We need a slim socket for plug-in changeover relays that clips onto cabinet rail. Our panel-builder customers pack these in long rows and lose time when one relay fails, because the wiring gets disturbed. The relay should come out bare-handed with neighbours tight on both sides. Plan on 300,000 a year and about 1.50 euro each to make. We mould and stamp wiring accessories. The assembly benches have small presses but no welding or soldering, and I won't buy any.

It must fit 35 mm top-hat rail (TH35-7.5, 1.0 mm lips): on by hand, off with a screwdriver, and not creeping down an upright rail under its own weight. Some go on a panel under one M3 screw and mustn't turn there. Keep it to one 18 mm module, 100 mm long between the ducts, 65 mm out from the rail's front face, and 50 g. The relay is the 29 x 13 mm G2R-1-S pattern. Its blades are 4.75 x 0.5 and 6 long: three crosswise at 5.2 pitch, then two lengthwise, 7.5 apart, centred 12.75 beyond the last of the three. There's a ledge on that end, 19 mm above the underside. It has to stay in against a 40 N pull, and freeing it should take no more than 30 N of thumb.

Rating is 250 V AC, 10 A. Customers want screw terminals to IEC 60999-1 for two copper wires each, 0.5 to 2.5 mm², and their drivers go up to 0.7 N m. Keep 3 mm clearance and 4 mm creepage between switched paths, and 8 mm of both from coil to contacts, tested at 4 kV. Cabinet air reaches 55 °C and the terminals may run 45 K above it. It must be finger-safe (IP20), with V-0 plastic around anything live.

# The design

**What the width and the row demand**

The relay is 13 mm wide and the module 18 mm. I aim for a body 15.6 mm wide, which leaves only 2.6 mm between neighbouring relays. Nobody can get fingers in there, so the socket itself must push the relay out.

The loads are a 0.7 N m screwdriver, a 40 N pull on the relay, a 30 N thumb and the grip of five contacts. Electrically there are five separate paths, three of them at 10 A.

**Five terminals in single file**

A clamp for two wires needs a pocket 8.8 mm wide. Two side by side take 17.6 mm before any walls, so pairs are out. Five in line at one level would send the inner wires over the outer screws. I therefore stack them as stairs: three steps at one end, 20.2, 33.3 and 46.4 mm high, and two at the other, 33.7 and 20.2. Each terminal gets its own outward face for its wires and a clear top for the driver. The relay sits between the stairs, and the body comes to 84.1 mm long.

**A body that loads from below**

Two half shells would put a joint through every terminal pocket and through the relay seat. Instead, a one-piece housing is open underneath and a base closes it. The base carries pillars that hold up the nuts, and its floor, pierced only for the panel screw, lies between the live metal and the rail. Four barbs reach 0.5 mm into windows in the housing, so no assembly screws are needed, which helps the cost.

Both are PBT-GF30 V0, which keeps its size in damp air and stands the 100 °C that 55 °C air plus 45 K allows. At this volume they are injection moulded, with outer walls of 1.0 mm, 0.5° draft, and slides for side openings. The base's taller pillars are thin H sections, so no thick plastic sinks or adds mass.

**Clamping two wires without loading plastic**

Each terminal is an M3 x 6 screw with a captive roof-shaped plate, bought as one unit, over a brass pad and a square steel nut. The clamping force closes through screw, plate, pad and nut, so the plastic cannot creep and loosen it. At 0.7 N m the force is about 0.7 / (0.2 x 0.003) = 1,170 N. The 3 mm nut thread then sees 1,170 / (π x 3 x 3 x 0.75) = 55 MPa in shear. A thick wire leaves fewer turns engaged, and I estimate up to 130 MPa there.

Seven turns raise the screw 3.5 mm. The thread then leaves the nut with the head still 0.4 mm below the roof, so further turning jacks nothing apart. The driver hole is 5.1 mm and the head 5.6, so the screw stays in. Cross walls and cheeks hold the loose nut within 0.2 mm of its place.

**Conductors and contacts**

Making strip and spring in one piece would mean bronze throughout. I split them: 0.8 mm brass C260 strips, 3.6 mm wide between their ends, and 0.5 mm phosphor bronze leaves. The strip section is 2.9 mm², or 3.5 A/mm² at 10 A. The five strips differ, but one leaf shape serves all ten places. Everything is stamped in progressive dies and tinned.

With no welding line, a bought 1.5 mm brass rivet joins two leaves to each strip's upright tang. That also keeps heat away from the springs.

Each leaf is bent 1.8° further than it sits, and a blade spreads it another 0.25 mm. With a free length between 9.8 and 11.2 mm, 3EIδ/L³ gives 6 to 9 N. I work with 7 N.

Neighbouring contacts are too close for 3 mm straight through air. Ribs hang between them and end 2.3 mm below their feet, so the path has to go round.

Strip 14 also has to pass contact 12. In line with the other strips it would leave about 3.4 mm round the end of the wall between them, 0.6 mm short of the creepage asked. It therefore runs 0.8 mm closer to the housing's side, and the wall reaches almost to terminal 12's way in.

**One lever to hold and to lift**

A wire bail would hold the relay but not lift it. A moulded lever does both, at one end. Its hook closes 1.1 mm over the relay's ledge and its toe lies in a trough under the relay. Pushed out to 23°, the toe raises that end by 4.1 mm, and the user draws the relay the rest of the way. Plugging in a relay presses the toe down and brings the lever almost upright; a last push clicks the hook over the ledge.

Blade friction is about 10 x 7 N x 0.5 = 35 N. With the toe 11 mm and the thumb 24 mm from the pivot, that asks 16 N of the thumb.

A tooth on each side rides over a pad on a springy guide and drops off at both ends of the swing. The guide is 1.0 x 6.2 mm, thicker at the pad, and free over 8.1 mm. The pad stiffens it and its root gives a little, so my 10 N for a 0.35 mm bite is an estimate to be tested. On 30° ramps with friction, leaving either end takes 2 x 10 x tan 45° x 10.7 = 214 N mm, or 9 N at the thumb.

The lever is PA6-GF30 V0, because its two 1.3 mm legs must bend in while its stub shafts snap into the bearings. The strain is about 1.5 x 1.3 x 0.9 / 11.2² = 1.4%.

**Holding the rail without rattle**

A springy arm moulded into the base would sit under lasting load and relax. I use a fixed hook on one side and a sliding acetal latch on the other, pushed by a coil spring of 0.35 mm steel wire. Its rate is about 1.25 N/mm, which gives 4.3 N on the rail and 6.2 N with the latch fully drawn.

45° wedges on hook and latch turn that force into pressure of the lips against the recess floor, so the socket does not rock. The nose overlaps a 35 mm rail's lip by 1.15 mm. A screwdriver in the latch's eye draws it back, and 2.0 mm of travel clears the lip.

For a panel, the M3 screw passes through a 3.5 mm bore under the relay. A 2.8 mm peg 39 mm away stops the socket turning.

**Order of assembly**

1. Rivet two leaves to each strip, and run a screw with its plate through the pad into a nut.
2. Push the five sets into the upturned housing, highest terminal first.
3. Lay the spring in the latch and slide the latch into the base.
4. Press the base in until its barbs catch.
5. Turn the socket over and snap the lever in.

**Check against the brief**

- Width: met, 15.6 mm, and about 16.1 mm for a moment as the lever's guides spring outward. In a tight row they then touch the neighbour's guides, which adds a little to the thumb force.
- Length: met, 87.1 mm over the latch's tail and 89.1 mm with the latch drawn, of 100 mm.
- Depth: met, 56 mm of 65 mm in front of the rail with the lever upright. A plugged-in relay stays within the 65 mm too if it stands no more than 38.5 mm above its seat.
- Mass: met by estimate, 42 g of 50 g.
- Rail: met for 1.0 mm lips. The 1.2 mm hook slot will not take 1.5 mm lips.
- Creeping down the rail: to be tested. I expect about 3 N of friction against 0.4 N of weight; a row should still get end stops.
- Panel mounting: met only if the panel has a second hole for the peg. The brief names just the screw, so the buyer has yet to agree to that hole.
- Relay out bare-handed: to be tested. The toe lifts one end by 4.1 mm, so the contacts at the far end may still grip while the user draws the relay out by its ends.
- Relay held at 40 N: not met. The detent alone gives 214 / 4.5 = 48 N, but the lever holds one end only. A pull at the relay's middle, 14 mm from the hook, puts 40 x 14 / 22 = 25 N on the three contacts at the other end, which grip with about 6 x 7 x 0.5 = 21 N. Before release that end needs a catch of its own, opened with a fingertip and clear of the driver, and the test must then show that neither end tips out. The relay's ledge is at the lever's end only, so what the catch grips and where it bends have still to be worked out. The model doesn't have it yet.
- Thumb force: to be tested. It is 25 N if blade friction and detent peak together. With leaves at 9 N it is 21 + 9 = 30 N, which leaves nothing for the neighbours' guides, so the leaf's drawing needs an upper limit of force. A full 30 N against a stuck relay would put about 80 MPa in the lever's stem, which is its weak spot. Whether damp PA6-GF30 stands that at 55 °C must be worked out, and the stem widened if not.
- Clearance and creepage between switched paths: clearance met, creepage not yet shown. The closest place I find is from contact 12 round the end of the wall beside it to strip 14, 1.3 + 0.9 + 2.0 = 4.2 mm through air. Strip 14's play, 0.2 mm at the nut and 0.1 mm in the pad hole, can cut that to 3.9 mm, above the 3 mm asked but not the 4. The path along the surface cannot be shorter than the gap, but its length has to be worked out with tolerances before release.
- Coil to contacts: 9 mm in a straight line, so met. A panel screw stands between them, but the way to it leads round the foot of its tube, over 5 mm from either side. The 4 kV test is still to be done, also with a panel screw fitted.
- Two wires up to 2.5 mm²: they fit, through two 2.9 x 3.2 mm entries per terminal. How well they hold to IEC 60999-1 is to be tested.
- 0.7 N m: to be tested with the thickest wire.
- 10 A and 45 K: to be tested. Two paths of about 3 milliohms lose 10² x 0.006 = 0.6 W.
- IP20: met. The widest opening to live metal is the 5.1 mm driver hole, and the test finger is 12 mm thick. The tower's pad lies only 2.5 mm behind its face, which is all that steps this short allow.
- V-0: met for housing, base and lever. The acetal latch lies outside the base's floor.
- Cost: not costed, and to be priced against the 1.50 euro before tools are ordered. The snaps, the single leaf shape and the bought screw with its plate serve it.

design.py (build123d, millimetres) builds the pieces and their assembly, and ends with product, the parts list, where each made piece names the folder of its shop programs. Its other words: bodies: what moves as one, the first standing still; joins: how the copies of a body hold; joints: a tree, each at 0 in the pose drawn; holds_by: the pair that keeps a setting, or hand, or load; flexible: thin and springy; stops: copies that meet at the end of a range; followers: pushed along until they touch; springs: their two ends; order: each copy with the way it comes from, and how far; show: about six seconds of the product at work; stands: false if it is held, hung or bolted down; mounted: what a wall, door or bench holds; set: formed after fitting; comes_out: pulls right out; pushed: stays until it is moved on; limbs: a latch, tab or flap that bends as part of its piece; yearly: how many are made in a year; spec: the ratings, loads, sizes and flows of such a product; tools: tool points with their payload.

FILE: design.py
"""Slim DIN rail socket for a five-blade plug-in relay, 250 V 10 A."""
from math import copysign, cos, degrees, radians, sin, tan

from build123d import *


# Housing and base: x from the three-step end, z from the foot
LENGTH, WIDTH, WALL, DRAFT = 84.1, 15.6, 1.0, 0.5
LOW_TOP, MID_TOP, TOWER_TOP, COIL_TOP = 20.2, 33.3, 46.4, 33.7
STEP_X, SLOPE_RUN, SLOPE_FALL = (0, 8.8, 17.8), 4.6, 1.5
TOWER_END, COIL_START, COIL_END, COIL_CHAMFER = 27.4, 64.3, 74.4, 1.4
BROW_RUN, BROW_FALL, BROW_R = 5.7, 2.0, 12
DECK_Z, RELAY_Z, ISLAND_END, LEDGE_X = 28.9, 29.9, 42.2, 47.7
GUIDE_L, GUIDE_T, GUIDE_Y, GUIDE_TOP, EDGE_BREAK = 6.2, 1.0, WIDTH / 2 - 0.15, 44.4, 0.25
LUG_X, LUG_L, LUG_T, LUG_H = (67.2, 71.5), 2.2, 1.3, 1.0
WINDOW_X, WINDOW_L, WINDOW_Z, WINDOW_H = (19.2, 64.0), 4.9, 1.8, 2.9
RAIL_X, RAIL_W, RAIL_Z, RAIL_SLOT, HOOK_REACH, NOSE_REACH = 23.6, 35.4, 3.4, 1.2, 2.5, 1.9  # for TH35 rails with 1.0 lips only
WEDGE, HEEL_REACH = 0.5, 0.45  # the sprung latch wedges the rail's lips against the recess floor
BOSS_X, BOSS_D, PIP_PITCH, PIP_D, PIP_H = 45.1, 5.5, 39.0, 2.8, 2.0  # the pip clears the panel as the socket tilts onto a 7.5 rail
BORE_D, COUNTERBORE_D, COUNTERBORE_Z = 3.5, 6.2, 8.0  # for an M3 panel screw (ISO 7045)
DECK_T, ISLAND_W, LEDGE_W, FLOOR_T, RIM_Z, FENCE_Z = 1.0, 6.4, 2.0, 1.2, 6.0, 10.0
RIB, RIB_Z, CROSS_WALL, PILLAR_L, PILLAR_W, FOOT_RIB_X = 0.9, 10.5, 1.25, 4.6, 4.6, 12.5
CHEEK_L, CHEEK_H = 1.6, 2.0
FIT, SEAT, PLAY, FLOAT, BARB, CORNER_R = 0.1, 0.15, 0.2, 0.25, 0.5, 0.5
RAIL_END, LIP_Z = RAIL_X + RAIL_W, RAIL_Z - RAIL_SLOT

# Slim five-blade relay, 29 x 13 (the G2R-1-S pattern), blades 4.75 x 0.5: three in a row and the coil pair
BLADE_X, BLADE_PITCH, COIL_BLADE_X, COIL_BLADE_Y, SLOT_L, SLOT_W = 28.85, 5.2, 52.0, 3.75, 5.0, 1.0
ROW_X = [BLADE_X + i * BLADE_PITCH for i in range(3)]

# Screw terminals for 2.5 mm2 (IEC 60999-1): M3 x 6, cross recess H1 (ISO 4757), captive clamp plate
THREAD, PITCH, SCREW_L, NECK_D, NECK_L = 3.0, 0.5, 6.0, 2.5, 1.3
HEAD_D, HEAD_H, HEAD_R, CROSS_D, CROSS_TIP, CROSS_W, CROSS_DEPTH = 5.6, 2.0, 0.3, 3.1, 1.3, 0.7, 1.7
PLATE_L, PLATE_W, PLATE_T, PLATE_H, PLATE_HOLE, PLATE_LIP, PLATE_RIB = 5.6, 8.4, 0.8, 1.7, 2.8, 0.45, 0.2
NUT_W, NUT_H, NUT_R, BACKED_OFF = 5.8, 3.0, 0.6, 90  # delivered a quarter turn short of tight
ROOF, HEADROOM, DRIVER_D, POCKET_L, POCKET_W, LEAD_IN = 2.6, 0.4, 5.1, 6.0, 8.8, 0.4
ENTRY_W, ENTRY_H, FUNNEL_L, FUNNEL_ANGLE = 2.9, 3.2, 1.2, 30

# Conductor strips, and the contact leaves that are riveted to both faces of their tangs
STRIP_T, STRIP_R, WEB_Y, PAD_HOLE, PAD_L, PAD_END = 0.8, 0.7, 4.8, 3.2, 5.9, 4.9
BAND_W, TANG_Z, TANG_H, JOGGLE_X, JOGGLE_ANGLE = 3.6, 12.8, 4.5, 58.3, 45
CLIP_T, CLIP_R, CLIP_W, CLIP_LEAF, CLIP_LIP = 0.5, 1.0, 4.5, 8.9, 0.6
CLIP_LEAN, CLIP_FLARE, CLIP_PRELOAD = 2.5, 37.5, 1.8
RIVET_D, RIVET_HOLE, RIVET_HEAD_D, RIVET_HEAD_H = 1.5, 1.6, 2.8, 0.5
RIVET_Z, RIVET_GRIP, CLIP_WALL = TANG_Z + TANG_H / 2, STRIP_T + 2 * CLIP_T, (SLOT_L + RIB) / 2 + PLAY
LIFT = SCREW_L - PLATE_H - STRIP_T  # the thread leaves the nut here, with the head still short of the roof
PAD_DROP, NUT_DROP = ROOF + HEADROOM + LIFT + HEAD_H + PLATE_H, STRIP_T + NUT_H
TERMINALS = {  # screw x, pad z, side of the web, contact x, contact y
    "11": (6.0, LOW_TOP - PAD_DROP, -1, ROW_X[2], 0),
    "14": (14.8, MID_TOP - PAD_DROP, 1, ROW_X[1], 0),
    "12": (23.3, TOWER_TOP - PAD_DROP, -1, ROW_X[0], 0),
    "A1": (68.4, COIL_TOP - PAD_DROP, 1, COIL_BLADE_X, COIL_BLADE_Y),
    "A2": (78.1, LOW_TOP - PAD_DROP, -1, COIL_BLADE_X, -COIL_BLADE_Y),
}
PADS = [(x, z) for x, z, *_ in TERMINALS.values()]
WEBS = {name: WEB_Y + 0.8 * (name == "14") for name in TERMINALS}  # strip 14 passes contact 12 close to the housing's side
CONTACTS = [Location((x, y, RIVET_Z), -90 if y else 90 - 90 * side) for _, _, side, x, y in TERMINALS.values()]  # +y: the tang's root

# Lever, drawn upright about its pivot; open it leans out, and it shuts past upright
PIVOT_X, PIVOT_Z, OPEN, SHUT, SHOULDER_Z, TIP_Z = 59.7, 32.5, 23, -3, 12.8, 26.7
FINGER_RIBS = ((-0.4, 20.1), (0.5, 20.85), (1.35, 21.7), (2.05, 22.75))
LEVER_HOLES = ((-2.45, 18.5), (2.0, 21.5))
GRIP_W, ARM_W, LEG_T, TOE_W, TOE_DEPTH, HUB_R = 9.2, 8.4, 1.3, 2.6, 7.0, 2.8
FORK_Z, FORK_R = 11.2, 0.75  # stem and legs meet below the neck, where the arm has its full depth
STUB_D, STUB_L, BEARING_R, BEARING_TOP = 2.8, 1.0, 2.7, 35.9
WELL_X, TROUGH_T, TROUGH_Z = 56.5, 0.8, PIVOT_Z - TOE_DEPTH - 0.7
WELL_L, WELL_W, TROUGH_W, SWING = PIVOT_X + HUB_R - WELL_X, ARM_W + 2 * FIT, TOE_W + 2 * PLAY, OPEN - SHUT

# Detent: a tooth on each side of the lever bends its guide aside, and drops off a pad on it at both ends of the swing
DETENT_X, DETENT_L, DETENT_H, DETENT_RAMP, DETENT_BITE = 59.55, 3.2, 0.5, 30, 0.35
TOOTH_X, TOOTH_Z, TOOTH_L, TOOTH_H, TOOTH_POINT = -1.85, 10.5, 1.4, 2.4, 0.55
DETENT_Y, FLEX_Z = GUIDE_Y - GUIDE_T - DETENT_H, 34.9

# Rail latch and its spring
LATCH_Z, LATCH_TOP, TAIL_L, TAIL_W = 0.05, 3.2, 3.0, 9.0
LATCH_W, WING_W, WING_Z, TRAVEL, TONGUE_W, EYE_L, EYE_W = 6.6, 10.6, 1.5, 2.0, 1.4, 1.5, 4.6
SPRING_D, SPRING_WIRE, SPRING_L, SPRING_FREE, SPRING_COILS = 2.3, 0.35, 13.0, 16.0, 16
SPRING_Z, TONGUE_X = LATCH_TOP - SPRING_D / 2, LENGTH - WALL

UP = (Align.CENTER, Align.CENTER, Align.MIN)
ALONG_X = (Align.MIN, Align.CENTER, Align.MIN)
FROM_LEFT, FROM_BELOW, FROM_ABOVE = (Align.MIN, Align.CENTER), (Align.CENTER, Align.MIN), (Align.CENTER, Align.MAX)
SIDES = (-1, 1)


def lean(height):
    return height * tan(radians(DRAFT))


def drafted(x, y, length, width, tip_z, root_z):
    """A block with these sizes at its tip, which grows by the draft toward its root."""
    grow = 2 * lean(abs(root_z - tip_z))
    with BuildPart() as block:
        with BuildSketch(Plane.XY.offset(root_z)), Locations((x, y)):
            Rectangle(length + grow, width + grow)
        extrude(amount=tip_z - root_z, taper=DRAFT)
    return block.part


def rounded_polygon(corners):
    """A face from corners (x, y, radius)."""
    with BuildSketch() as face:
        Polygon(*[corner[:2] for corner in corners], align=None)
        for x, y, radius in corners:
            if radius:
                fillet(face.vertices().sort_by_distance((x, y, 0))[0], radius)
    return face.sketch


def housing_hollow():
    """The room inside the housing, open downward."""
    (x11, z11), (x14, z14), (x12, z12), (_, za1), (xa2, _) = PADS
    behind = POCKET_L / 2 + CROSS_WALL  # the cross walls reach down the whole nut and keep it from turning
    halls = [(0, LENGTH, z11 - NUT_DROP), (x11 + behind, x12, z14 - NUT_DROP), (x14 + behind, x12, z12 - NUT_DROP),
             (x12, COIL_START, DECK_Z - DECK_T), (x12, xa2 - behind, za1 - NUT_DROP)]  # from, to, ceiling
    with BuildPart() as hollow:
        for start, end, ceiling in halls:
            add(drafted((start + end) / 2, 0, end - start, WIDTH, ceiling, 0))
        for x, z, side, clip_x, _ in TERMINALS.values():
            add(drafted(x, 0, POCKET_L, WIDTH, z + PAD_DROP - ROOF, 0))
            with BuildSketch(Plane.XY.offset(z - NUT_DROP)), Locations((x - LEAD_IN * (z > MID_TOP), 0)):  # the tower's back wall has none
                Rectangle(POCKET_L + 2 * LEAD_IN, 2 * WIDTH)
            extrude(amount=2 * LEAD_IN, taper=30)
            if z < LOW_TOP:  # the low strips pass their cross walls
                add(drafted(x + copysign(POCKET_L / 2, clip_x - x), side * WIDTH / 2, 3 * CROSS_WALL, WIDTH - POCKET_W, z - WALL, 0))
        with BuildSketch(), Locations((LENGTH / 2, 0)):
            RectangleRounded(LENGTH - 2 * WALL, WIDTH - 2 * WALL, CORNER_R)
        extrude(amount=TOWER_TOP, taper=DRAFT, mode=Mode.INTERSECT)

        def wall(x, y, length, width, bottom=RIB_Z, top=DECK_Z):
            return drafted(x, y, length, width, bottom, top)

        row_start, row_end = x12 + POCKET_L / 2 + 2 * PLAY, ROW_X[2] + BLADE_PITCH / 2  # from beside terminal 12's way in
        walls = [wall(x + BLADE_PITCH / 2, 0, RIB, 2 * CLIP_WALL) for x in ROW_X[:2]]
        walls += [wall(row_end, 0, RIB, WIDTH), wall(COIL_BLADE_X, 0, 2 * CLIP_WALL, RIB)]
        for side in SIDES:
            walls += [wall((row_start + row_end) / 2, side * CLIP_WALL, row_end - row_start, RIB),
                      wall(COIL_BLADE_X + side * CLIP_WALL, 0, RIB, WIDTH)]
            walls += [wall(x, side * (POCKET_W + RIB) / 2, POCKET_L + RIB, RIB, z, z + PAD_DROP) for x, z in PADS]  # guide the wire, hold the pad down
        for start, end, width in ((BOSS_X, WELL_X, TROUGH_W + 2 * TROUGH_T),  # round the lever's trough and well
                                  (COIL_BLADE_X + CLIP_WALL, COIL_START + WALL / 2, WELL_W + 2 * WALL)):
            walls.append(wall((start + end) / 2, 0, end - start, width, TROUGH_Z - WALL))
        add(walls, mode=Mode.SUBTRACT)
        for place in CONTACTS:  # a slot sets each tang under its blade, and holds it down when the relay is pulled
            half, mouth = STRIP_T / 2 + FIT, RIB_Z - RIVET_Z
            with BuildSketch(Plane(place * Plane.XZ.offset(-CLIP_WALL).location)):
                Polygon((half, TANG_H / 2), (-half, TANG_H / 2), (-half - FIT / 2, mouth + 2), (-2 * half, mouth),
                        (2 * half, mouth), (half + FIT / 2, mouth + 2), align=None)
            extrude(amount=RIB, both=True)
        with Locations((BOSS_X, 0, RIM_Z)):  # tube for the panel screw
            radius = COUNTERBORE_D / 2 + RIB
            Cone(radius, radius + lean(DECK_Z - RIM_Z), DECK_Z - RIM_Z, align=UP, mode=Mode.SUBTRACT)
    return hollow.part


def wire_entries():
    """Two for each pocket, one on each side of its screw: a funnel, and before it a shroud for the insulation."""
    with BuildPart() as entries:
        for x, z in PADS:
            out = -1 if x < BOSS_X else 1
            for side in SIDES:
                with BuildSketch(Plane.YZ.offset(x + out * POCKET_L / 2)), Locations((side * (POCKET_W - ENTRY_W - FIT) / 2, z + FIT)):
                    Rectangle(ENTRY_W, ENTRY_H, align=FROM_BELOW)
                funnel = extrude(amount=out * FUNNEL_L, taper=-FUNNEL_ANGLE)
                extrude(funnel.faces().sort_by(Axis.X)[0 if out < 0 else -1], POCKET_L / 2 - FUNNEL_L + FIT, taper=-2 * DRAFT)
    return entries.part


def pivot_hole():
    """Through the far bearing, where a pin pushes the lever's stub in to free it, and blind in the near one."""
    with BuildPart() as hole:
        with Locations(Location((PIVOT_X, -ARM_W / 2 - STUB_L - 2 * PLAY, PIVOT_Z), (-90, 0, 0))):
            Cylinder((STUB_D + PLAY) / 2, WIDTH, align=UP)
    return hole.part


def guide():
    """The upright beside the lever, with the detent's pad on its inner face."""
    with BuildPart() as upright:
        with BuildSketch(Plane.XY.offset(RELAY_Z)):
            with Locations((PIVOT_X, GUIDE_Y)):
                Rectangle(GUIDE_L, 2 * GUIDE_T)
            with Locations((DETENT_X, DETENT_Y)):
                Trapezoid(DETENT_L + 2 * DETENT_H / tan(radians(DETENT_RAMP)), DETENT_H, DETENT_RAMP, rotation=180, align=FROM_ABOVE)
        extrude(amount=GUIDE_TOP - RELAY_Z, taper=DRAFT)
        split(bisect_by=Plane.XZ.offset(-GUIDE_Y))
        chamfer(upright.edges().group_by(Axis.Y)[-1].sort_by(SortBy.LENGTH)[-2:], EDGE_BREAK)
    return upright.part


def bearing():
    """The block at the guide's foot that takes the lever's stub; its ramp bends the lever's leg in."""
    face, wall = WELL_W / 2, GUIDE_Y - GUIDE_T / 2
    with BuildPart() as block:
        with BuildSketch(Plane.YZ.offset(PIVOT_X)):
            Polygon((face, DECK_Z), (wall, DECK_Z), (wall, FLEX_Z), (DETENT_Y - 2 * PLAY, FLEX_Z), (face + STUB_L + 0.3, BEARING_TOP),
                    (face + STUB_L, BEARING_TOP), (face, BEARING_TOP - 1.7), align=None)
        extrude(amount=BEARING_R, both=True)
        with BuildSketch(Plane.XZ) as arch:
            with Locations((PIVOT_X, DECK_Z)):
                Trapezoid(2 * BEARING_R, BEARING_TOP - DECK_Z, 89, align=FROM_BELOW)
            fillet(arch.vertices().group_by(Axis.Y)[-1], BEARING_R / 2)
        extrude(amount=-WIDTH, mode=Mode.INTERSECT)
    return block.part


def make_housing():
    tops, steps = (LOW_TOP, MID_TOP, TOWER_TOP), []
    for x, foot, top in zip(STEP_X, (0, *tops), tops):
        steps += [(x, foot), (x + lean(top - foot), top - SLOPE_FALL), (x + SLOPE_RUN, top)]
    tower = (TOWER_END - lean(TOWER_TOP - DECK_Z), TOWER_TOP)
    shoulder = (COIL_END - lean(COIL_TOP - LOW_TOP), COIL_TOP - COIL_CHAMFER)
    knee, brow = (LENGTH - BROW_RUN, LOW_TOP), (LENGTH - lean(LOW_TOP), LOW_TOP - BROW_FALL)
    with BuildPart() as housing:
        with BuildSketch(Plane.XZ) as profile:
            with BuildLine():
                Polyline(brow, (LENGTH, 0), (RAIL_END + lean(RAIL_Z), 0), (RAIL_END, RAIL_Z), (RAIL_X, RAIL_Z),
                         (RAIL_X - lean(RAIL_Z), 0), *steps, tower, (TOWER_END, DECK_Z),
                         (COIL_START - lean(COIL_TOP - DECK_Z), DECK_Z), (COIL_START, COIL_TOP),
                         (COIL_END - COIL_CHAMFER, COIL_TOP), shoulder, (COIL_END, LOW_TOP), knee)
                RadiusArc(knee, brow, BROW_R)
            make_face()
            fillet([profile.vertices().sort_by_distance((*p, 0))[0] for p in (*steps[1::3], tower, shoulder, brow)], CORNER_R)
        extrude(amount=WIDTH / 2, both=True)
        chamfer([edge for face in housing.faces().filter_by(Plane.XZ) for edge in face.edges()
                 if edge.center().Z > RAIL_Z + WALL and not TOWER_END < edge.center().X < COIL_END - COIL_CHAMFER], EDGE_BREAK)
        add(housing_hollow(), mode=Mode.SUBTRACT)

        # relay seat: an island with a lead-in at each blade, and two ledges
        with BuildSketch(Plane.XZ):
            Polygon((TOWER_END - WALL / 2, DECK_Z), (ISLAND_END, DECK_Z), (ISLAND_END - 0.3, RELAY_Z),
                    (TOWER_END - WALL / 2, RELAY_Z), align=None)
            with Locations(*[(x, DECK_Z) for x in ROW_X]):
                Trapezoid(2.2, RELAY_Z - DECK_Z, 72, rotation=180, align=FROM_ABOVE, mode=Mode.SUBTRACT)
        extrude(amount=ISLAND_W / 2, both=True)
        with Locations(*[(LEDGE_X, side * (WIDTH - LEDGE_W) / 2, DECK_Z) for side in SIDES]):
            Box(COIL_START - LEDGE_X, LEDGE_W, RELAY_Z - DECK_Z, align=ALONG_X)
        with BuildSketch(Plane.XY.offset(DECK_Z - DECK_T)):  # blade slots
            with Locations(*[(x, 0) for x in ROW_X]):
                Rectangle(SLOT_W, SLOT_L)
            with Locations(*[(COIL_BLADE_X, side * COIL_BLADE_Y) for side in SIDES]):
                Rectangle(SLOT_L, SLOT_W)
        extrude(amount=DECK_T, taper=-8, mode=Mode.SUBTRACT)
        with Locations((BOSS_X, 0, COUNTERBORE_Z)):
            depth = RELAY_Z - COUNTERBORE_Z
            Cone(COUNTERBORE_D / 2, COUNTERBORE_D / 2 + lean(depth), depth, align=UP, mode=Mode.SUBTRACT)
            Cylinder(BORE_D / 2, 2 * (COUNTERBORE_Z - RIM_Z), mode=Mode.SUBTRACT)

        mirror(add([guide(), bearing()]), about=Plane.XZ)

        # the lever's well, whose end walls stop its legs, and the trough for its toe and stem
        add(drafted(WELL_X + WELL_L / 2, 0, WELL_L, WELL_W, TROUGH_Z, GUIDE_TOP), mode=Mode.SUBTRACT)
        trough_end = WELL_X + WELL_L + WALL / 2
        add(drafted((BOSS_X + trough_end) / 2, 0, trough_end - BOSS_X, TROUGH_W, TROUGH_Z, RELAY_Z), mode=Mode.SUBTRACT)
        add(pivot_hole(), mode=Mode.SUBTRACT)

        # rib and lugs on the upper coil step
        with Locations((COIL_START, 0, COIL_TOP)):
            Box(0.6, WIDTH, 0.7, align=ALONG_X)
        for y in (WIDTH / 2, LUG_T - WIDTH / 2):
            with BuildSketch(Plane.XZ.offset(y)), Locations(*[(x, COIL_TOP) for x in LUG_X]):
                Trapezoid(LUG_L, LUG_H, 68, align=FROM_BELOW)
            extrude(amount=-LUG_T)

        with Locations(*[(x, 0, z + PAD_DROP - ROOF) for x, z in PADS]):  # for a size 1 driver; their lips keep the screws captive
            Cylinder(DRIVER_D / 2, ROOF, align=UP, mode=Mode.SUBTRACT)
        add(wire_entries(), mode=Mode.SUBTRACT)
        with Locations(*[(x, 0, WINDOW_Z) for x in WINDOW_X]):
            Box(WINDOW_L, WIDTH, WINDOW_H, align=UP, mode=Mode.SUBTRACT)
        chamfer([edge for face in housing.faces().filter_by(Plane.XZ) for wire in face.inner_wires()
                 for edge in wire.edges() if edge.center().Z < RIM_Z and abs(edge.center().Y) > (WIDTH - WALL) / 2], 0.15)

        # opening for the latch; the tongue in it seats the spring and has a lead-in
        with BuildSketch(Plane.YZ.offset(TONGUE_X)):
            Rectangle(LATCH_W + 2 * PLAY, LATCH_TOP + FLOAT, align=FROM_BELOW)
            Rectangle(TONGUE_W, LATCH_TOP + FLOAT, align=FROM_BELOW, mode=Mode.SUBTRACT)
        extrude(amount=WALL, both=True, mode=Mode.SUBTRACT)
        chamfer(housing.edges().sort_by_distance((TONGUE_X, 0, 0))[0], 0.6)
    return housing.part


def latch_groove():
    """The groove for the latch's wings, drafted toward its outer end. Its inner end sets the latch for assembly."""
    with BuildPart() as groove:
        with BuildSketch(Plane.YZ.offset(RAIL_END + WALL)), Locations((0, WING_Z - FIT)):
            Rectangle(WING_W + 2 * PLAY, LATCH_TOP + PLAY + FIT - WING_Z, align=FROM_BELOW)
        extrude(amount=LENGTH - RAIL_END, taper=-DRAFT)
    return groove.part


def hook_slot():
    """The slot behind the fixed hook, for the rail's lip, eased so that the socket tilts on, and drafted toward both sides."""
    mouth = HOOK_REACH + PLAY
    with BuildPart() as slot:
        with BuildSketch(Plane.XZ), Locations((RAIL_X, LIP_Z)):
            Polygon((-PLAY, WEDGE), (WEDGE - PLAY, 0), (mouth / 2, 0), (mouth, -0.3), (mouth, RAIL_SLOT), (-PLAY, RAIL_SLOT), align=None)
        extrude(amount=WIDTH / 2, both=True, taper=-DRAFT)
    return slot.part


def nut_cheeks(x, seat, floor):
    """They rise from a pillar on both sides of its nut, and keep it under the screw when that is fully undone."""
    face = NUT_W / 2 + PLAY
    width = face + WALL - PILLAR_W / 2
    with BuildPart() as cheeks:
        add(drafted(x, (PILLAR_W + width) / 2, CHEEK_L, width, seat + CHEEK_H, floor))
        with BuildSketch(Plane.YZ.offset(x)), Locations((0, seat)):
            Polygon((0, 0), (face, 0), (face + lean(CHEEK_H), CHEEK_H - 2 * LEAD_IN), (face + LEAD_IN, CHEEK_H), (0, CHEEK_H), align=None)
        extrude(amount=CHEEK_L, both=True, mode=Mode.SUBTRACT)
        mirror(about=Plane.XZ)
    return cheeks.part


def make_base():
    length, width, floor = LENGTH - 2 * (WALL + FIT), WIDTH - 2 * (WALL + FIT), RAIL_Z + FLOOR_T
    with BuildPart() as base:
        with BuildSketch(), Locations((LENGTH / 2, 0)):
            RectangleRounded(length, width, CORNER_R)
        extrude(amount=FENCE_Z, taper=DRAFT)
        with BuildSketch(Plane.XY.offset(floor)), Locations((LENGTH / 2, 0)):
            RectangleRounded(length - 2 * WALL, 2 * (WEB_Y + STRIP_T + SEAT), CORNER_R)
        tray = extrude(amount=FENCE_Z, taper=-DRAFT, mode=Mode.PRIVATE)
        add(tray.fillet(0.3, tray.edges().group_by(Axis.Z)[0]), mode=Mode.SUBTRACT)
        with BuildSketch(Plane.XZ):  # the rim stays high over the rail, for creepage and stiffness
            with Locations((0, RIM_Z), (LENGTH, RIM_Z)):
                Trapezoid(2 * (FOOT_RIB_X + WALL), FENCE_Z - RIM_Z, 60, rotation=180, align=FROM_ABOVE)
        extrude(amount=WIDTH, both=True, mode=Mode.SUBTRACT)
        with BuildSketch(Plane.XZ):  # recess and fixed hook for the TH35 rail
            Polygon((RAIL_X, 0), (RAIL_END + lean(RAIL_Z), 0), (RAIL_END, RAIL_Z), (RAIL_X + HOOK_REACH, RAIL_Z),
                    (RAIL_X + HOOK_REACH, LIP_Z - 0.8), align=None)
        extrude(amount=WIDTH, both=True, mode=Mode.SUBTRACT)
        add([hook_slot(), latch_groove()], mode=Mode.SUBTRACT)
        add(drafted((RAIL_END + LENGTH) / 2, 0, LENGTH - RAIL_END, LATCH_W + 2 * PLAY, RAIL_Z, 0), mode=Mode.SUBTRACT)
        with BuildSketch():  # cored foot
            for start, end in ((WALL + FIT + FLOOR_T, FOOT_RIB_X - RIB / 2), (FOOT_RIB_X + RIB / 2, RAIL_X - PLAY - FLOOR_T)):
                with Locations((start, 0)):
                    RectangleRounded(end - start, width - 2 * FLOOR_T, CORNER_R, align=FROM_LEFT)
        extrude(amount=RAIL_Z, taper=DRAFT, mode=Mode.SUBTRACT)

        # pip and boss, for a panel
        with Locations((BOSS_X - PIP_PITCH, 0, -PIP_H)):
            Cone(PIP_D / 2 - lean(PIP_H + RAIL_Z), PIP_D / 2, PIP_H + RAIL_Z, align=UP)
        chamfer(base.edges().sort_by(Axis.Z)[0], 0.2)
        with Locations((BOSS_X, 0, floor)):
            Cylinder(BOSS_D / 2 + PLAY, RIM_Z - floor, align=UP)
        with Locations((BOSS_X, 0, 0)):
            Cone(BOSS_D / 2 - lean(floor), BOSS_D / 2, floor, align=UP)
            Cone(BORE_D / 2 + lean(RIM_Z), BORE_D / 2, RIM_Z, align=UP, mode=Mode.SUBTRACT)

        root, crest, catch = width / 2 - FIT, WIDTH / 2 - WALL + BARB, WINDOW_Z + FIT
        for x in WINDOW_X:  # barbs
            with BuildSketch(Plane.YZ.offset(x)):
                Polygon((root, catch), (crest, catch), (crest, catch + 0.9), (root, catch + 2.5), align=None)
                mirror(about=Plane.YZ)
            extrude(amount=WINDOW_L / 2 - PLAY, both=True)
        for x, z, _, clip_x, clip_y in TERMINALS.values():  # pillars under the nuts and the contacts
            for side in SIDES:
                add(drafted(x, side * PILLAR_W / 2, PILLAR_L, RIB, z - NUT_DROP - SEAT, floor))
            add(nut_cheeks(x, z - NUT_DROP - SEAT, floor))
            if z > LOW_TOP:
                add(drafted(x, 0, RIB, PILLAR_W, z - SCREW_L, floor))
            add(drafted(clip_x, clip_y, *((BAND_W, RIB) if clip_y else (RIB, BAND_W)), TANG_Z - SEAT, floor))
    return base.part


def lever_slots():
    """They part the lever's two springy legs from its stem, and are drafted toward its back."""
    with BuildPart() as slots:
        with BuildSketch(Plane.YZ.offset(-HUB_R - WALL)):
            with Locations((TOE_W / 2, -TOE_DEPTH - WALL)):
                slot = Rectangle((ARM_W - TOE_W) / 2 - LEG_T, FORK_Z + TOE_DEPTH + WALL, align=Align.MIN)
            fillet(slot.vertices().group_by(Axis.Y)[-1], FORK_R)
            mirror(about=Plane.YZ)
        extrude(amount=3 * HUB_R, taper=-DRAFT)
    return slots.part


def make_lever():
    def stop(z, wall, angle):
        """A point of the face that meets this wall of the well when the lever leans so far."""
        return (wall - PIVOT_X - z * sin(radians(angle))) / cos(radians(angle)), z

    toe = [(-2.1, RELAY_Z - PIVOT_Z, 0.5), (-12.1, -3.0, 0.5), (-7.2, -TOE_DEPTH, 1.0), (0, -TOE_DEPTH, 0)]  # short of the panel screw's head
    back = [(*stop(1 - TOE_DEPTH, WELL_X + WELL_L, SHUT), 0.5), (HUB_R, 1.0, 3.0), (2.4, 3.7, 0), (3.0, 4.6, 0.4),
            (2.7, SHOULDER_Z, 0), (3.65, TIP_Z, 0.55)]
    grip = [(2.45, TIP_Z, 0.55), (2.0, 23.2, 3.0), (0.7, 21.2, 3.0), (-1.1, 19.9, 0), (-1.8, 20.0, 1.0)]
    hook = [(-3.45, 19.4, 0.4), (-3.6, 16.6, 0.5), (-2.4, 16.6, 0.4), (-2.0, 17.7, 0.4), (-1.0, 18.0, 0.4)]  # reaches 1.1 over the ledge of a G2R-1-S relay
    front = [(-1.0, 12.3, 0.3), (-2.65, 11.85, 0), (-HUB_R, -0.8, 1.5)]
    with BuildPart() as lever:
        with BuildSketch(Plane.XZ):
            add(rounded_polygon(toe + back + grip + hook + front))
        extrude(amount=GRIP_W / 2, taper=DRAFT)
        with BuildSketch(Plane.XZ), Locations(*FINGER_RIBS):
            Circle(0.42)
        extrude(amount=GRIP_W / 2, taper=DRAFT)
        with BuildSketch(Plane.XZ.offset(ARM_W / 2)), Locations((0, SHOULDER_Z)):
            Rectangle(2 * TIP_Z, TIP_Z, align=FROM_ABOVE)
        extrude(amount=GRIP_W, mode=Mode.SUBTRACT)
        with BuildSketch(Plane.XZ.offset(TOE_W / 2)):
            Polygon((-TIP_Z, 0), (-TIP_Z, -TOE_DEPTH - 1), stop(-TOE_DEPTH - 1, WELL_X, OPEN), stop(0, WELL_X, OPEN), align=None)
        extrude(amount=GRIP_W, mode=Mode.SUBTRACT)
        with BuildSketch(Plane.XZ.offset(GRIP_W / 2)):  # cored from both sides
            SlotCenterPoint((1.2, 16.9), (1.25, 19.0), 1.7)
            with Locations(*LEVER_HOLES):
                Circle(0.55)
        extrude(amount=-3.0, mode=Mode.SUBTRACT)
        with BuildSketch(Plane.XZ.offset(ARM_W / 2)), Locations((0.8, 6.3)):
            Rectangle(2.2, 1.6)
        extrude(amount=-0.4, mode=Mode.SUBTRACT)

        with BuildSketch(Plane.XZ.offset(ARM_W / 2)):  # stub shaft
            Circle(STUB_D / 2)
        extrude(amount=STUB_L)
        chamfer(lever.faces().sort_by(Axis.Y)[0].edges(), FIT)
        point = DETENT_Y + lean(PIVOT_Z + TOOTH_Z - RELAY_Z) + DETENT_BITE
        with BuildSketch(Plane.XZ.offset(ARM_W / 2)), Locations((TOOTH_X, TOOTH_Z)):  # the detent's tooth
            Rectangle(TOOTH_L, TOOTH_H)
        extrude(amount=point - ARM_W / 2)
        chamfer(lever.faces().sort_by(Axis.Y)[0].edges(), TOOTH_POINT)
        mirror(about=Plane.XZ)
        add(lever_slots(), mode=Mode.SUBTRACT)
    return lever.part


def make_latch():
    """Its origin is the housing's, with the latch shut."""
    tip, heel, wing_x, spring_x = RAIL_END - NOSE_REACH, RAIL_END - HEEL_REACH, RAIL_END + WALL + SEAT, TONGUE_X - SPRING_L
    with BuildPart() as latch:
        with BuildSketch(Plane.XZ):
            Polygon((tip, LIP_Z), (tip, LIP_Z - 0.4), (RAIL_END, LATCH_Z), (LENGTH, LATCH_Z), (LENGTH, LATCH_TOP),
                    (heel, LATCH_TOP), (heel, LIP_Z + WEDGE), (heel - WEDGE, LIP_Z), align=None)
        extrude(amount=LATCH_W / 2, both=True)
        with Locations((wing_x, 0, WING_Z)):  # the wings' ends stop it at full travel
            Box(TONGUE_X - lean(LATCH_TOP) - TRAVEL - wing_x, WING_W, LATCH_TOP - WING_Z, align=ALONG_X)
        with BuildSketch(Plane.XY.offset(LATCH_Z)) as tail:
            with Locations((LENGTH, 0)):
                Rectangle(TAIL_L, TAIL_W, align=FROM_LEFT)
            fillet(tail.vertices().group_by(Axis.X)[-1], 1.2)
        extrude(amount=LATCH_TOP - LATCH_Z)
        chamfer([edge for edge in latch.edges().filter_by(Plane.XY) if edge.center().X > LENGTH + FIT], EDGE_BREAK)
        with BuildSketch(Plane.XZ.offset(LATCH_W / 2)), Locations((LENGTH, LATCH_TOP)):  # lead-in for the housing's end wall
            Polygon((0, 0), (0, -2 * LEAD_IN), (LEAD_IN, 0), align=None)
        mirror(extrude(amount=TAIL_W, dir=(0, -1, 0), mode=Mode.SUBTRACT), about=Plane.XZ, mode=Mode.SUBTRACT)
        with BuildSketch():  # screwdriver eye, and a slot for the housing's tongue
            with Locations((LENGTH + 0.3, 0)):
                RectangleRounded(EYE_L, EYE_W, 0.3, align=FROM_LEFT)
            with Locations((TONGUE_X - TRAVEL - PLAY, 0)):
                Rectangle(TRAVEL + WALL + EYE_L, TONGUE_W + 2 * PLAY, align=FROM_LEFT)
        extrude(amount=LATCH_TOP, mode=Mode.SUBTRACT)
        with BuildSketch(Plane.XY.offset(LATCH_TOP - SPRING_D)):  # spring trough and core
            with Locations((spring_x, 0)):
                Rectangle(SPRING_L + PLAY, SPRING_D + PLAY, align=FROM_LEFT)
            with Locations(((heel + spring_x) / 2, 0)):
                RectangleRounded(spring_x - heel - 3 * WALL, LATCH_W - 2.5 * WALL, CORNER_R)
        extrude(amount=SPRING_D, mode=Mode.SUBTRACT)
    return latch.part


def make_spring():
    with BuildPart() as spring:
        Cylinder(SPRING_D / 2, SPRING_L, align=UP)
        Cylinder(SPRING_D / 2 - SPRING_WIRE, SPRING_L, align=UP, mode=Mode.SUBTRACT)
    return spring.part


def strip_layout(name):
    """The upright web's corners (x, z, radius) about the pad's centre, with x toward the contact; the corner where the tang
    leaves it; and the tang's legs, as (degrees of the bend toward the middle, straight length after it)."""
    pad_x, pad_z, _, clip_x, clip_y = TERMINALS[name]
    edge, top, low, r = PAD_L / 2, -STRIP_T - STRIP_R, TANG_Z - pad_z, CORNER_R
    radius, angle = STRIP_R + STRIP_T / 2, radians(JOGGLE_ANGLE)
    if clip_y:  # joggled in to a lengthwise blade
        slant = (WEBS[name] + STRIP_T / 2 - COIL_BLADE_Y - 2 * radius * (1 - cos(angle))) / sin(angle)
        straight = JOGGLE_X - 2 * radius * sin(angle) - slant * cos(angle) - clip_x + CLIP_W / 2
        end, legs = pad_x - JOGGLE_X, [(JOGGLE_ANGLE, slant), (-JOGGLE_ANGLE, straight)]
    else:
        end, legs = clip_x - pad_x - radius, [(90, WEBS[name] - STRIP_R + CLIP_W / 2)]
    web = [(edge, top, 0), (-edge, top, 0)]
    if pad_z > LOW_TOP:  # down to the tang's level
        web += [(-edge, top - 3, r), (edge - BAND_W, top - 5, r), (edge - BAND_W, low, 2), (end, low, 0), (end, low + TANG_H, 0),
                (edge, low + TANG_H, r)]
    else:  # along the base's floor, and up
        web += [(-edge, top - BAND_W, r), (end, top - BAND_W, 2), (end, low, 0), (end, low + TANG_H, 0),
                (end - BAND_W, low + TANG_H, 2), (end - BAND_W, top, r)]
    return web, (end, low), legs


def make_strip(name):
    pad_x, pad_z, side, clip_x, _ = TERMINALS[name]
    web, (end, low), legs = strip_layout(name)
    bend_z, web_y = -STRIP_T - STRIP_R, WEBS[name]
    with BuildPart() as strip:
        with BuildSketch(Plane.XZ.offset(-web_y)):
            add(rounded_polygon(web))
        extrude(amount=STRIP_T, dir=(0, 1, 0))
        with BuildSketch(Plane.XY.offset(bend_z)), Locations((0, web_y + STRIP_T / 2)):
            Rectangle(PAD_L, STRIP_T)
        revolve(axis=Axis((0, web_y - STRIP_R, bend_z), (1, 0, 0)), revolution_arc=90)
        with BuildSketch() as pad:
            with Locations((0, -PAD_END)):
                Rectangle(PAD_L, web_y - STRIP_R + PAD_END, align=FROM_BELOW)
            fillet(pad.vertices().group_by(Axis.Y)[0], CORNER_R)
            Circle(PAD_HOLE / 2, mode=Mode.SUBTRACT)
        extrude(amount=-STRIP_T)
        with BuildSketch(Plane.XY.offset(low)):  # tang
            with BuildLine():
                start, heading = (end, web_y + STRIP_T / 2), (1, 0)
                for angle, length in legs:
                    bend = JernArc(start, heading, STRIP_R + STRIP_T / 2, -angle)
                    leg = PolarLine(bend @ 1, length, direction=bend % 1)
                    start, heading = leg @ 1, leg % 1
            trace(line_width=STRIP_T)
        extrude(amount=TANG_H)
        fillet(strip.faces().sort_by_distance(start + (0, 0, RIVET_Z - pad_z))[0].edges().sort_by(SortBy.LENGTH)[:2], CORNER_R)
        with BuildSketch(Plane(start - heading * CLIP_W / 2 + (0, 0, RIVET_Z - pad_z), z_dir=heading.cross(Vector(0, 0, 1)))):
            Circle(RIVET_HOLE / 2)
        extrude(amount=STRIP_T, both=True, mode=Mode.SUBTRACT)
        if side < 0:
            mirror(about=Plane.XZ, mode=Mode.REPLACE)
        if clip_x < pad_x:
            mirror(about=Plane.YZ, mode=Mode.REPLACE)
    return strip.part


def make_contact():
    """One leaf of a pair, about its rivet. Riveted to the tang, the two press on each other."""
    radius, x = CLIP_R + CLIP_T / 2, (STRIP_T + CLIP_T) / 2
    with BuildPart() as contact:
        with BuildSketch(Plane.XZ):
            with BuildLine():
                tail = Line((x, -TANG_H / 2), (x, TANG_H / 2))
                root = JernArc(tail @ 1, tail % 1, radius, CLIP_LEAN)
                leaf = PolarLine(root @ 1, CLIP_LEAF, direction=root % 1)
                waist = JernArc(leaf @ 1, leaf % 1, radius, -CLIP_FLARE)
                PolarLine(waist @ 1, CLIP_LIP, direction=waist % 1)
            trace(line_width=CLIP_T)
        extrude(amount=CLIP_W / 2, both=True)
        Cylinder(RIVET_HOLE / 2, 2 * RIVET_GRIP, rotation=(0, 90, 0), mode=Mode.SUBTRACT)
    return contact.part


def make_rivet():
    """As set, along x: its shank has swollen to fill the holes."""
    with BuildPart() as rivet:
        with BuildSketch(Plane.YZ):
            Circle(RIVET_HOLE / 2)
        extrude(amount=RIVET_GRIP / 2)
        with BuildSketch(Plane.YZ.offset(RIVET_GRIP / 2)):
            Circle(RIVET_HEAD_D / 2)
        extrude(amount=RIVET_HEAD_H)
        fillet(rivet.edges().sort_by(Axis.X)[-1], RIVET_HEAD_H / 2)
        mirror(about=Plane.YZ)
    return rivet.part


def make_screw():
    with BuildPart() as screw:
        with BuildSketch(Plane.XY.offset(HEAD_H)):
            Rectangle(CROSS_D, CROSS_W)
            Rectangle(CROSS_W, CROSS_D)
            Rectangle(CROSS_TIP, CROSS_TIP)
        extrude(amount=-CROSS_DEPTH)
        with Locations((0, 0, HEAD_H - CROSS_DEPTH)):
            Cone(CROSS_TIP / 2, CROSS_D / 2, CROSS_DEPTH, align=UP, mode=Mode.INTERSECT)
        recess = screw.part
        with BuildSketch(Plane.XZ) as half:
            Polygon((0, -SCREW_L), (THREAD / 2, -SCREW_L), (THREAD / 2, -NECK_L), (NECK_D / 2, -NECK_L), (NECK_D / 2, 0),
                    (HEAD_D / 2, 0), (HEAD_D / 2, HEAD_H), (0, HEAD_H), align=None)
            fillet(half.vertices().sort_by_distance((HEAD_D / 2, HEAD_H, 0))[0], HEAD_R)
        revolve(axis=Axis.Z, mode=Mode.REPLACE)
        add(recess, mode=Mode.SUBTRACT)
    return screw.part


def make_plate():
    """Hardened and roof-shaped: it rocks under the head until its far lip bears on the pad. Lips and ribs keep the wire in."""
    edge, ridge = PLATE_W / 2, PLATE_H - PLATE_T
    eaves = edge - PLATE_T - PLATE_LIP / 2
    with BuildPart() as plate:
        with BuildSketch(Plane.YZ):
            Polygon((0, ridge), (eaves, PLATE_LIP), (eaves + PLATE_LIP, 0), (edge, 0), (edge, PLATE_T - PLATE_RIB),
                    (eaves + PLATE_LIP, PLATE_LIP + PLATE_T - FIT), (0, PLATE_H), align=None)
        extrude(amount=PLATE_L / 2, both=True)
        with BuildSketch(*[Plane.YZ.offset(side * (PLATE_L / 2 - PLATE_T)) for side in SIDES]):
            Polygon((0, ridge - PLATE_RIB), (eaves + PLATE_RIB, PLATE_LIP - PLATE_RIB), (eaves, PLATE_LIP), (0, ridge), align=None)
        extrude(amount=PLATE_RIB, both=True)
        mirror(about=Plane.XZ)
        Cylinder(PLATE_HOLE / 2, PLATE_H, align=UP, mode=Mode.SUBTRACT)
    return plate.part


def make_nut():
    with BuildPart() as nut:
        with BuildSketch():
            RectangleRounded(NUT_W, NUT_W, NUT_R)
            Circle(THREAD / 2, mode=Mode.SUBTRACT)
        extrude(amount=NUT_H)
    return nut.part


def at(x, y, z):
    """A point of the housing in the product's frame, where the pip stands on the floor."""
    return (x, y, z + PIP_H)


if __name__ == "__main__":
    contact, rivet, screw, plate, nut = make_contact(), make_rivet(), make_screw(), make_plate(), make_nut()
    pad = {name: Pos(at(x, 0, z)) for name, (x, z, *_) in TERMINALS.items()}
    assembly = Compound(children=[
        Pos(at(0, 0, 0)) * make_housing(),  # Housing-1
        Pos(at(0, 0, 0)) * make_base(),  # Base-1
        Location(at(PIVOT_X, 0, PIVOT_Z), (0, OPEN, 0)) * make_lever(),  # Lever-1
        Pos(at(0, 0, 0)) * make_latch(),  # Latch-1
        Location(at(TONGUE_X - SPRING_L, 0, SPRING_Z), (0, 90, 0)) * make_spring(),  # Latch spring-1
        pad["11"] * make_strip("11"),  # Strip 11-1
        pad["14"] * make_strip("14"),  # Strip 14-1
        pad["12"] * make_strip("12"),  # Strip 12-1
        pad["A1"] * make_strip("A1"),  # Strip A1-1
        pad["A2"] * make_strip("A2"),  # Strip A2-1
        *[Pos(at(0, 0, 0)) * place * Rot(0, 0, turn) * contact for place in CONTACTS for turn in (0, 180)],  # Blade contact
        *[Pos(at(0, 0, 0)) * place * rivet for place in CONTACTS],  # Contact rivet
        *[place * plate for place in pad.values()],  # Pressure plate
        *[place * Pos(0, 0, PLATE_H + PITCH * BACKED_OFF / 360) * screw for place in pad.values()],  # Terminal screw
        *[place * Pos(0, 0, -NUT_DROP) * nut for place in pad.values()],  # Terminal nut
    ])

NUMBERED = list(enumerate(TERMINALS, 1))
DEEPEST_FIRST = sorted(NUMBERED, key=lambda item: -TERMINALS[item[1]][1])
ACROSS = [place.x_axis.direction for place in CONTACTS]
GUIDES = {"near guide": -1, "far guide": 1}
TURNS = 360 * LIFT / PITCH - BACKED_OFF
SEMS = "terminal screw M3 x 6, cross recess H1, with captive self-lifting wire clamp (SEMS), hardened steel, zinc plated"
product = {
    "name": "DIN rail relay socket",
    "yearly": 300000,
    "pieces": {
        "Housing": {"folder": "housing", "material": "PBT-GF30 V0", "finish": "#202328 plastic"},
        "Base": {"folder": "base", "material": "PBT-GF30 V0", "finish": "#202328 plastic"},
        "Lever": {"folder": "lever", "material": "PA6-GF30 V0", "finish": "#565b61 plastic"},
        "Latch": {"folder": "latch", "material": "acetal (POM)", "finish": "#f0b414 plastic"},
        "Latch spring": {"folder": "latch_spring", "material": "spring steel", "finish": "blackened steel"},
        **{f"Strip {name}": {"folder": f"strip_{name.lower()}", "material": "brass C260", "finish": "tin"} for name in TERMINALS},
        "Blade contact": {"folder": "blade_contact", "material": "phosphor bronze", "finish": "tin", "flexible": True},
        "Contact rivet": {"bought": f"flat-head solid rivet {RIVET_D} x 3.5, brass, tinned", "material": "brass C260", "finish": "tin", "set": True},
        "Pressure plate": {"bought": SEMS, "material": "steel C45", "finish": "zinc steel"},
        "Terminal screw": {"bought": SEMS, "material": "bolt steel 23MnB4", "finish": "zinc steel",
                           "threads": [{"male": True, "d": THREAD, "pitch": PITCH, "from": [0, 0, -NECK_L], "to": [0, 0, -SCREW_L]}]},
        "Terminal nut": {"folder": "terminal_nut", "material": "cold-heading steel C10C", "finish": "zinc steel",
                         "threads": [{"male": False, "d": THREAD, "pitch": PITCH, "from": [0, 0, NUT_H], "to": [0, 0, 0]}]},
    },
    "bodies": {"socket": ["Housing-1"], "lever": ["Lever-1"], "latch": ["Latch-1"],
               **{f"screw {name}": [f"Terminal screw-{i}"] for i, name in NUMBERED},
               **{f"plate {name}": [f"Pressure plate-{i}"] for i, name in NUMBERED}},
    "joins": [["Base-1", "Housing-1", "snap"], ["Lever-1", "Housing-1", "snap"],
              *[[f"Contact rivet-{i}", f"Blade contact-{2 * i}", "stake"] for i, _ in NUMBERED]],
    "joints": [
        {"name": "lever", "type": "hinge", "on": "socket", "moves": "lever", "at": at(PIVOT_X, 0, PIVOT_Z), "axis": [0, -1, 0],
         "range": [0, SWING], "holds_by": ["Lever-1", "Housing-1"]},
        {"name": "latch", "type": "slide", "on": "socket", "moves": "latch", "at": at(TONGUE_X, 0, SPRING_Z), "axis": [1, 0, 0],
         "range": [0, TRAVEL]},
        *[{"name": f"screw {name}", "type": "screw", "on": "socket", "moves": f"screw {name}", "at": at(x, 0, z), "axis": [0, 0, 1],
           "pitch": PITCH, "range": [-BACKED_OFF, TURNS], "comes_out": True} for name, (x, z, *_) in TERMINALS.items()],
        *[{"name": f"plate {name}", "type": "slide", "on": "socket", "moves": f"plate {name}", "at": at(x, 0, z), "axis": [0, 0, 1],
           "range": [0, LIFT]} for name, (x, z, *_) in TERMINALS.items()],
    ],
    "limbs": [{"name": name, "of": "Housing-1", "at": [PIVOT_X, side * (GUIDE_Y - GUIDE_T), FLEX_Z], "axis": [-side, 0, 0],
               "range": [0, degrees(DETENT_BITE / (PIVOT_Z + TOOTH_Z - FLEX_Z))],
               "box": [[PIVOT_X - GUIDE_L / 2, min(side * DETENT_Y, side * WIDTH), FLEX_Z],
                       [PIVOT_X + GUIDE_L / 2, max(side * DETENT_Y, side * WIDTH), GUIDE_TOP]]} for name, side in GUIDES.items()],
    "followers": [*[{"joint": name, "between": [name, "Lever-1"], "toward": -1} for name in GUIDES],
                  *[{"joint": f"plate {name}", "between": [f"Pressure plate-{i}", f"Terminal screw-{i}"], "pushed": True}
                    for i, name in NUMBERED]],
    "stops": [
        {"joint": "lever", "at": 0, "between": ["Lever-1", "Housing-1"]},
        {"joint": "lever", "at": SWING, "between": ["Lever-1", "Housing-1"]},
        {"joint": "latch", "at": 0, "between": ["Latch-1", "Housing-1"]},
        {"joint": "latch", "at": TRAVEL, "between": ["Latch-1", "Housing-1"]},
        *[{"joint": f"plate {name}", "at": 0, "between": [f"Pressure plate-{i}", f"Strip {name}-1"]} for i, name in NUMBERED],
    ],
    "springs": [{"copy": "Latch spring-1", "from": ["latch", at(TONGUE_X - SPRING_L, 0, SPRING_Z)], "to": ["socket", at(TONGUE_X, 0, SPRING_Z)]}],
    "order": [
        {"put": ["Housing-1"]},
        *[step for i, name in DEEPEST_FIRST for step in (
            {"group": f"path {name}", "steps": [
                {"put": [f"Strip {name}-1"]},
                {"put": [f"Blade contact-{2 * i - 1}"], "from": [*ACROSS[i - 1]], "travel": 2},
                {"put": [f"Blade contact-{2 * i}"], "from": [*-ACROSS[i - 1]], "travel": 2},
                {"put": [f"Contact rivet-{i}"], "from": [*ACROSS[i - 1]], "travel": 4},
                {"put": [f"Terminal nut-{i}"], "from": [0, 0, -1], "travel": 8},
                {"put": [f"Terminal screw-{i}", f"Pressure plate-{i}"], "from": [0, 0, 1], "travel": 12}]},
            {"put": [f"@path {name}"], "from": [0, 0, -1], "travel": 50})],
        {"group": "latch", "steps": [{"put": ["Latch-1"]}, {"put": ["Latch spring-1"], "from": [0, 0, 1], "travel": 6}]},
        {"group": "foot", "steps": [{"put": ["Base-1"]}, {"put": ["@latch"], "from": [1, 0, 0], "travel": 30}]},
        {"put": ["@foot"], "from": [0, 0, -1], "travel": 45},
        {"put": ["Lever-1"], "from": [0, 0, 1], "travel": 25},
    ],
    "show": [
        {"move": {"latch": TRAVEL}, "seconds": 0.6}, {"move": {"latch": 0}, "seconds": 0.3},
        {"move": {f"screw {name}": TURNS for name in TERMINALS}, "seconds": 1.2},
        {"move": {f"screw {name}": 0 for name in TERMINALS}, "seconds": 1.2},
        {"move": {"lever": SWING}, "seconds": 1.4}, {"move": {"lever": 0}, "seconds": 1.3},
    ],
    "stands": False,
    "mounted": ["Base-1"],
    "spec": {"size": [LENGTH + TAIL_L, WIDTH, None], "grams": 42, "volts": 250, "amps": 10, "hz": 50, "ka": 1, "watts_lost": 0.6,  # the fuse is the cabinet's
             "ip": 20, "mates": [["Base-1", "DIN foot"]],
             "swap": {"pull": [0, 0, 1], "grip": "Housing-1", "release": "latch", "live": False, "tools": True},
             "loads": [{"joint": "lever", "newtons": 30}, {"joint": "latch", "newtons": 20},
                       {"joint": "screw 12", "newton_metres": 0.7}]},
}
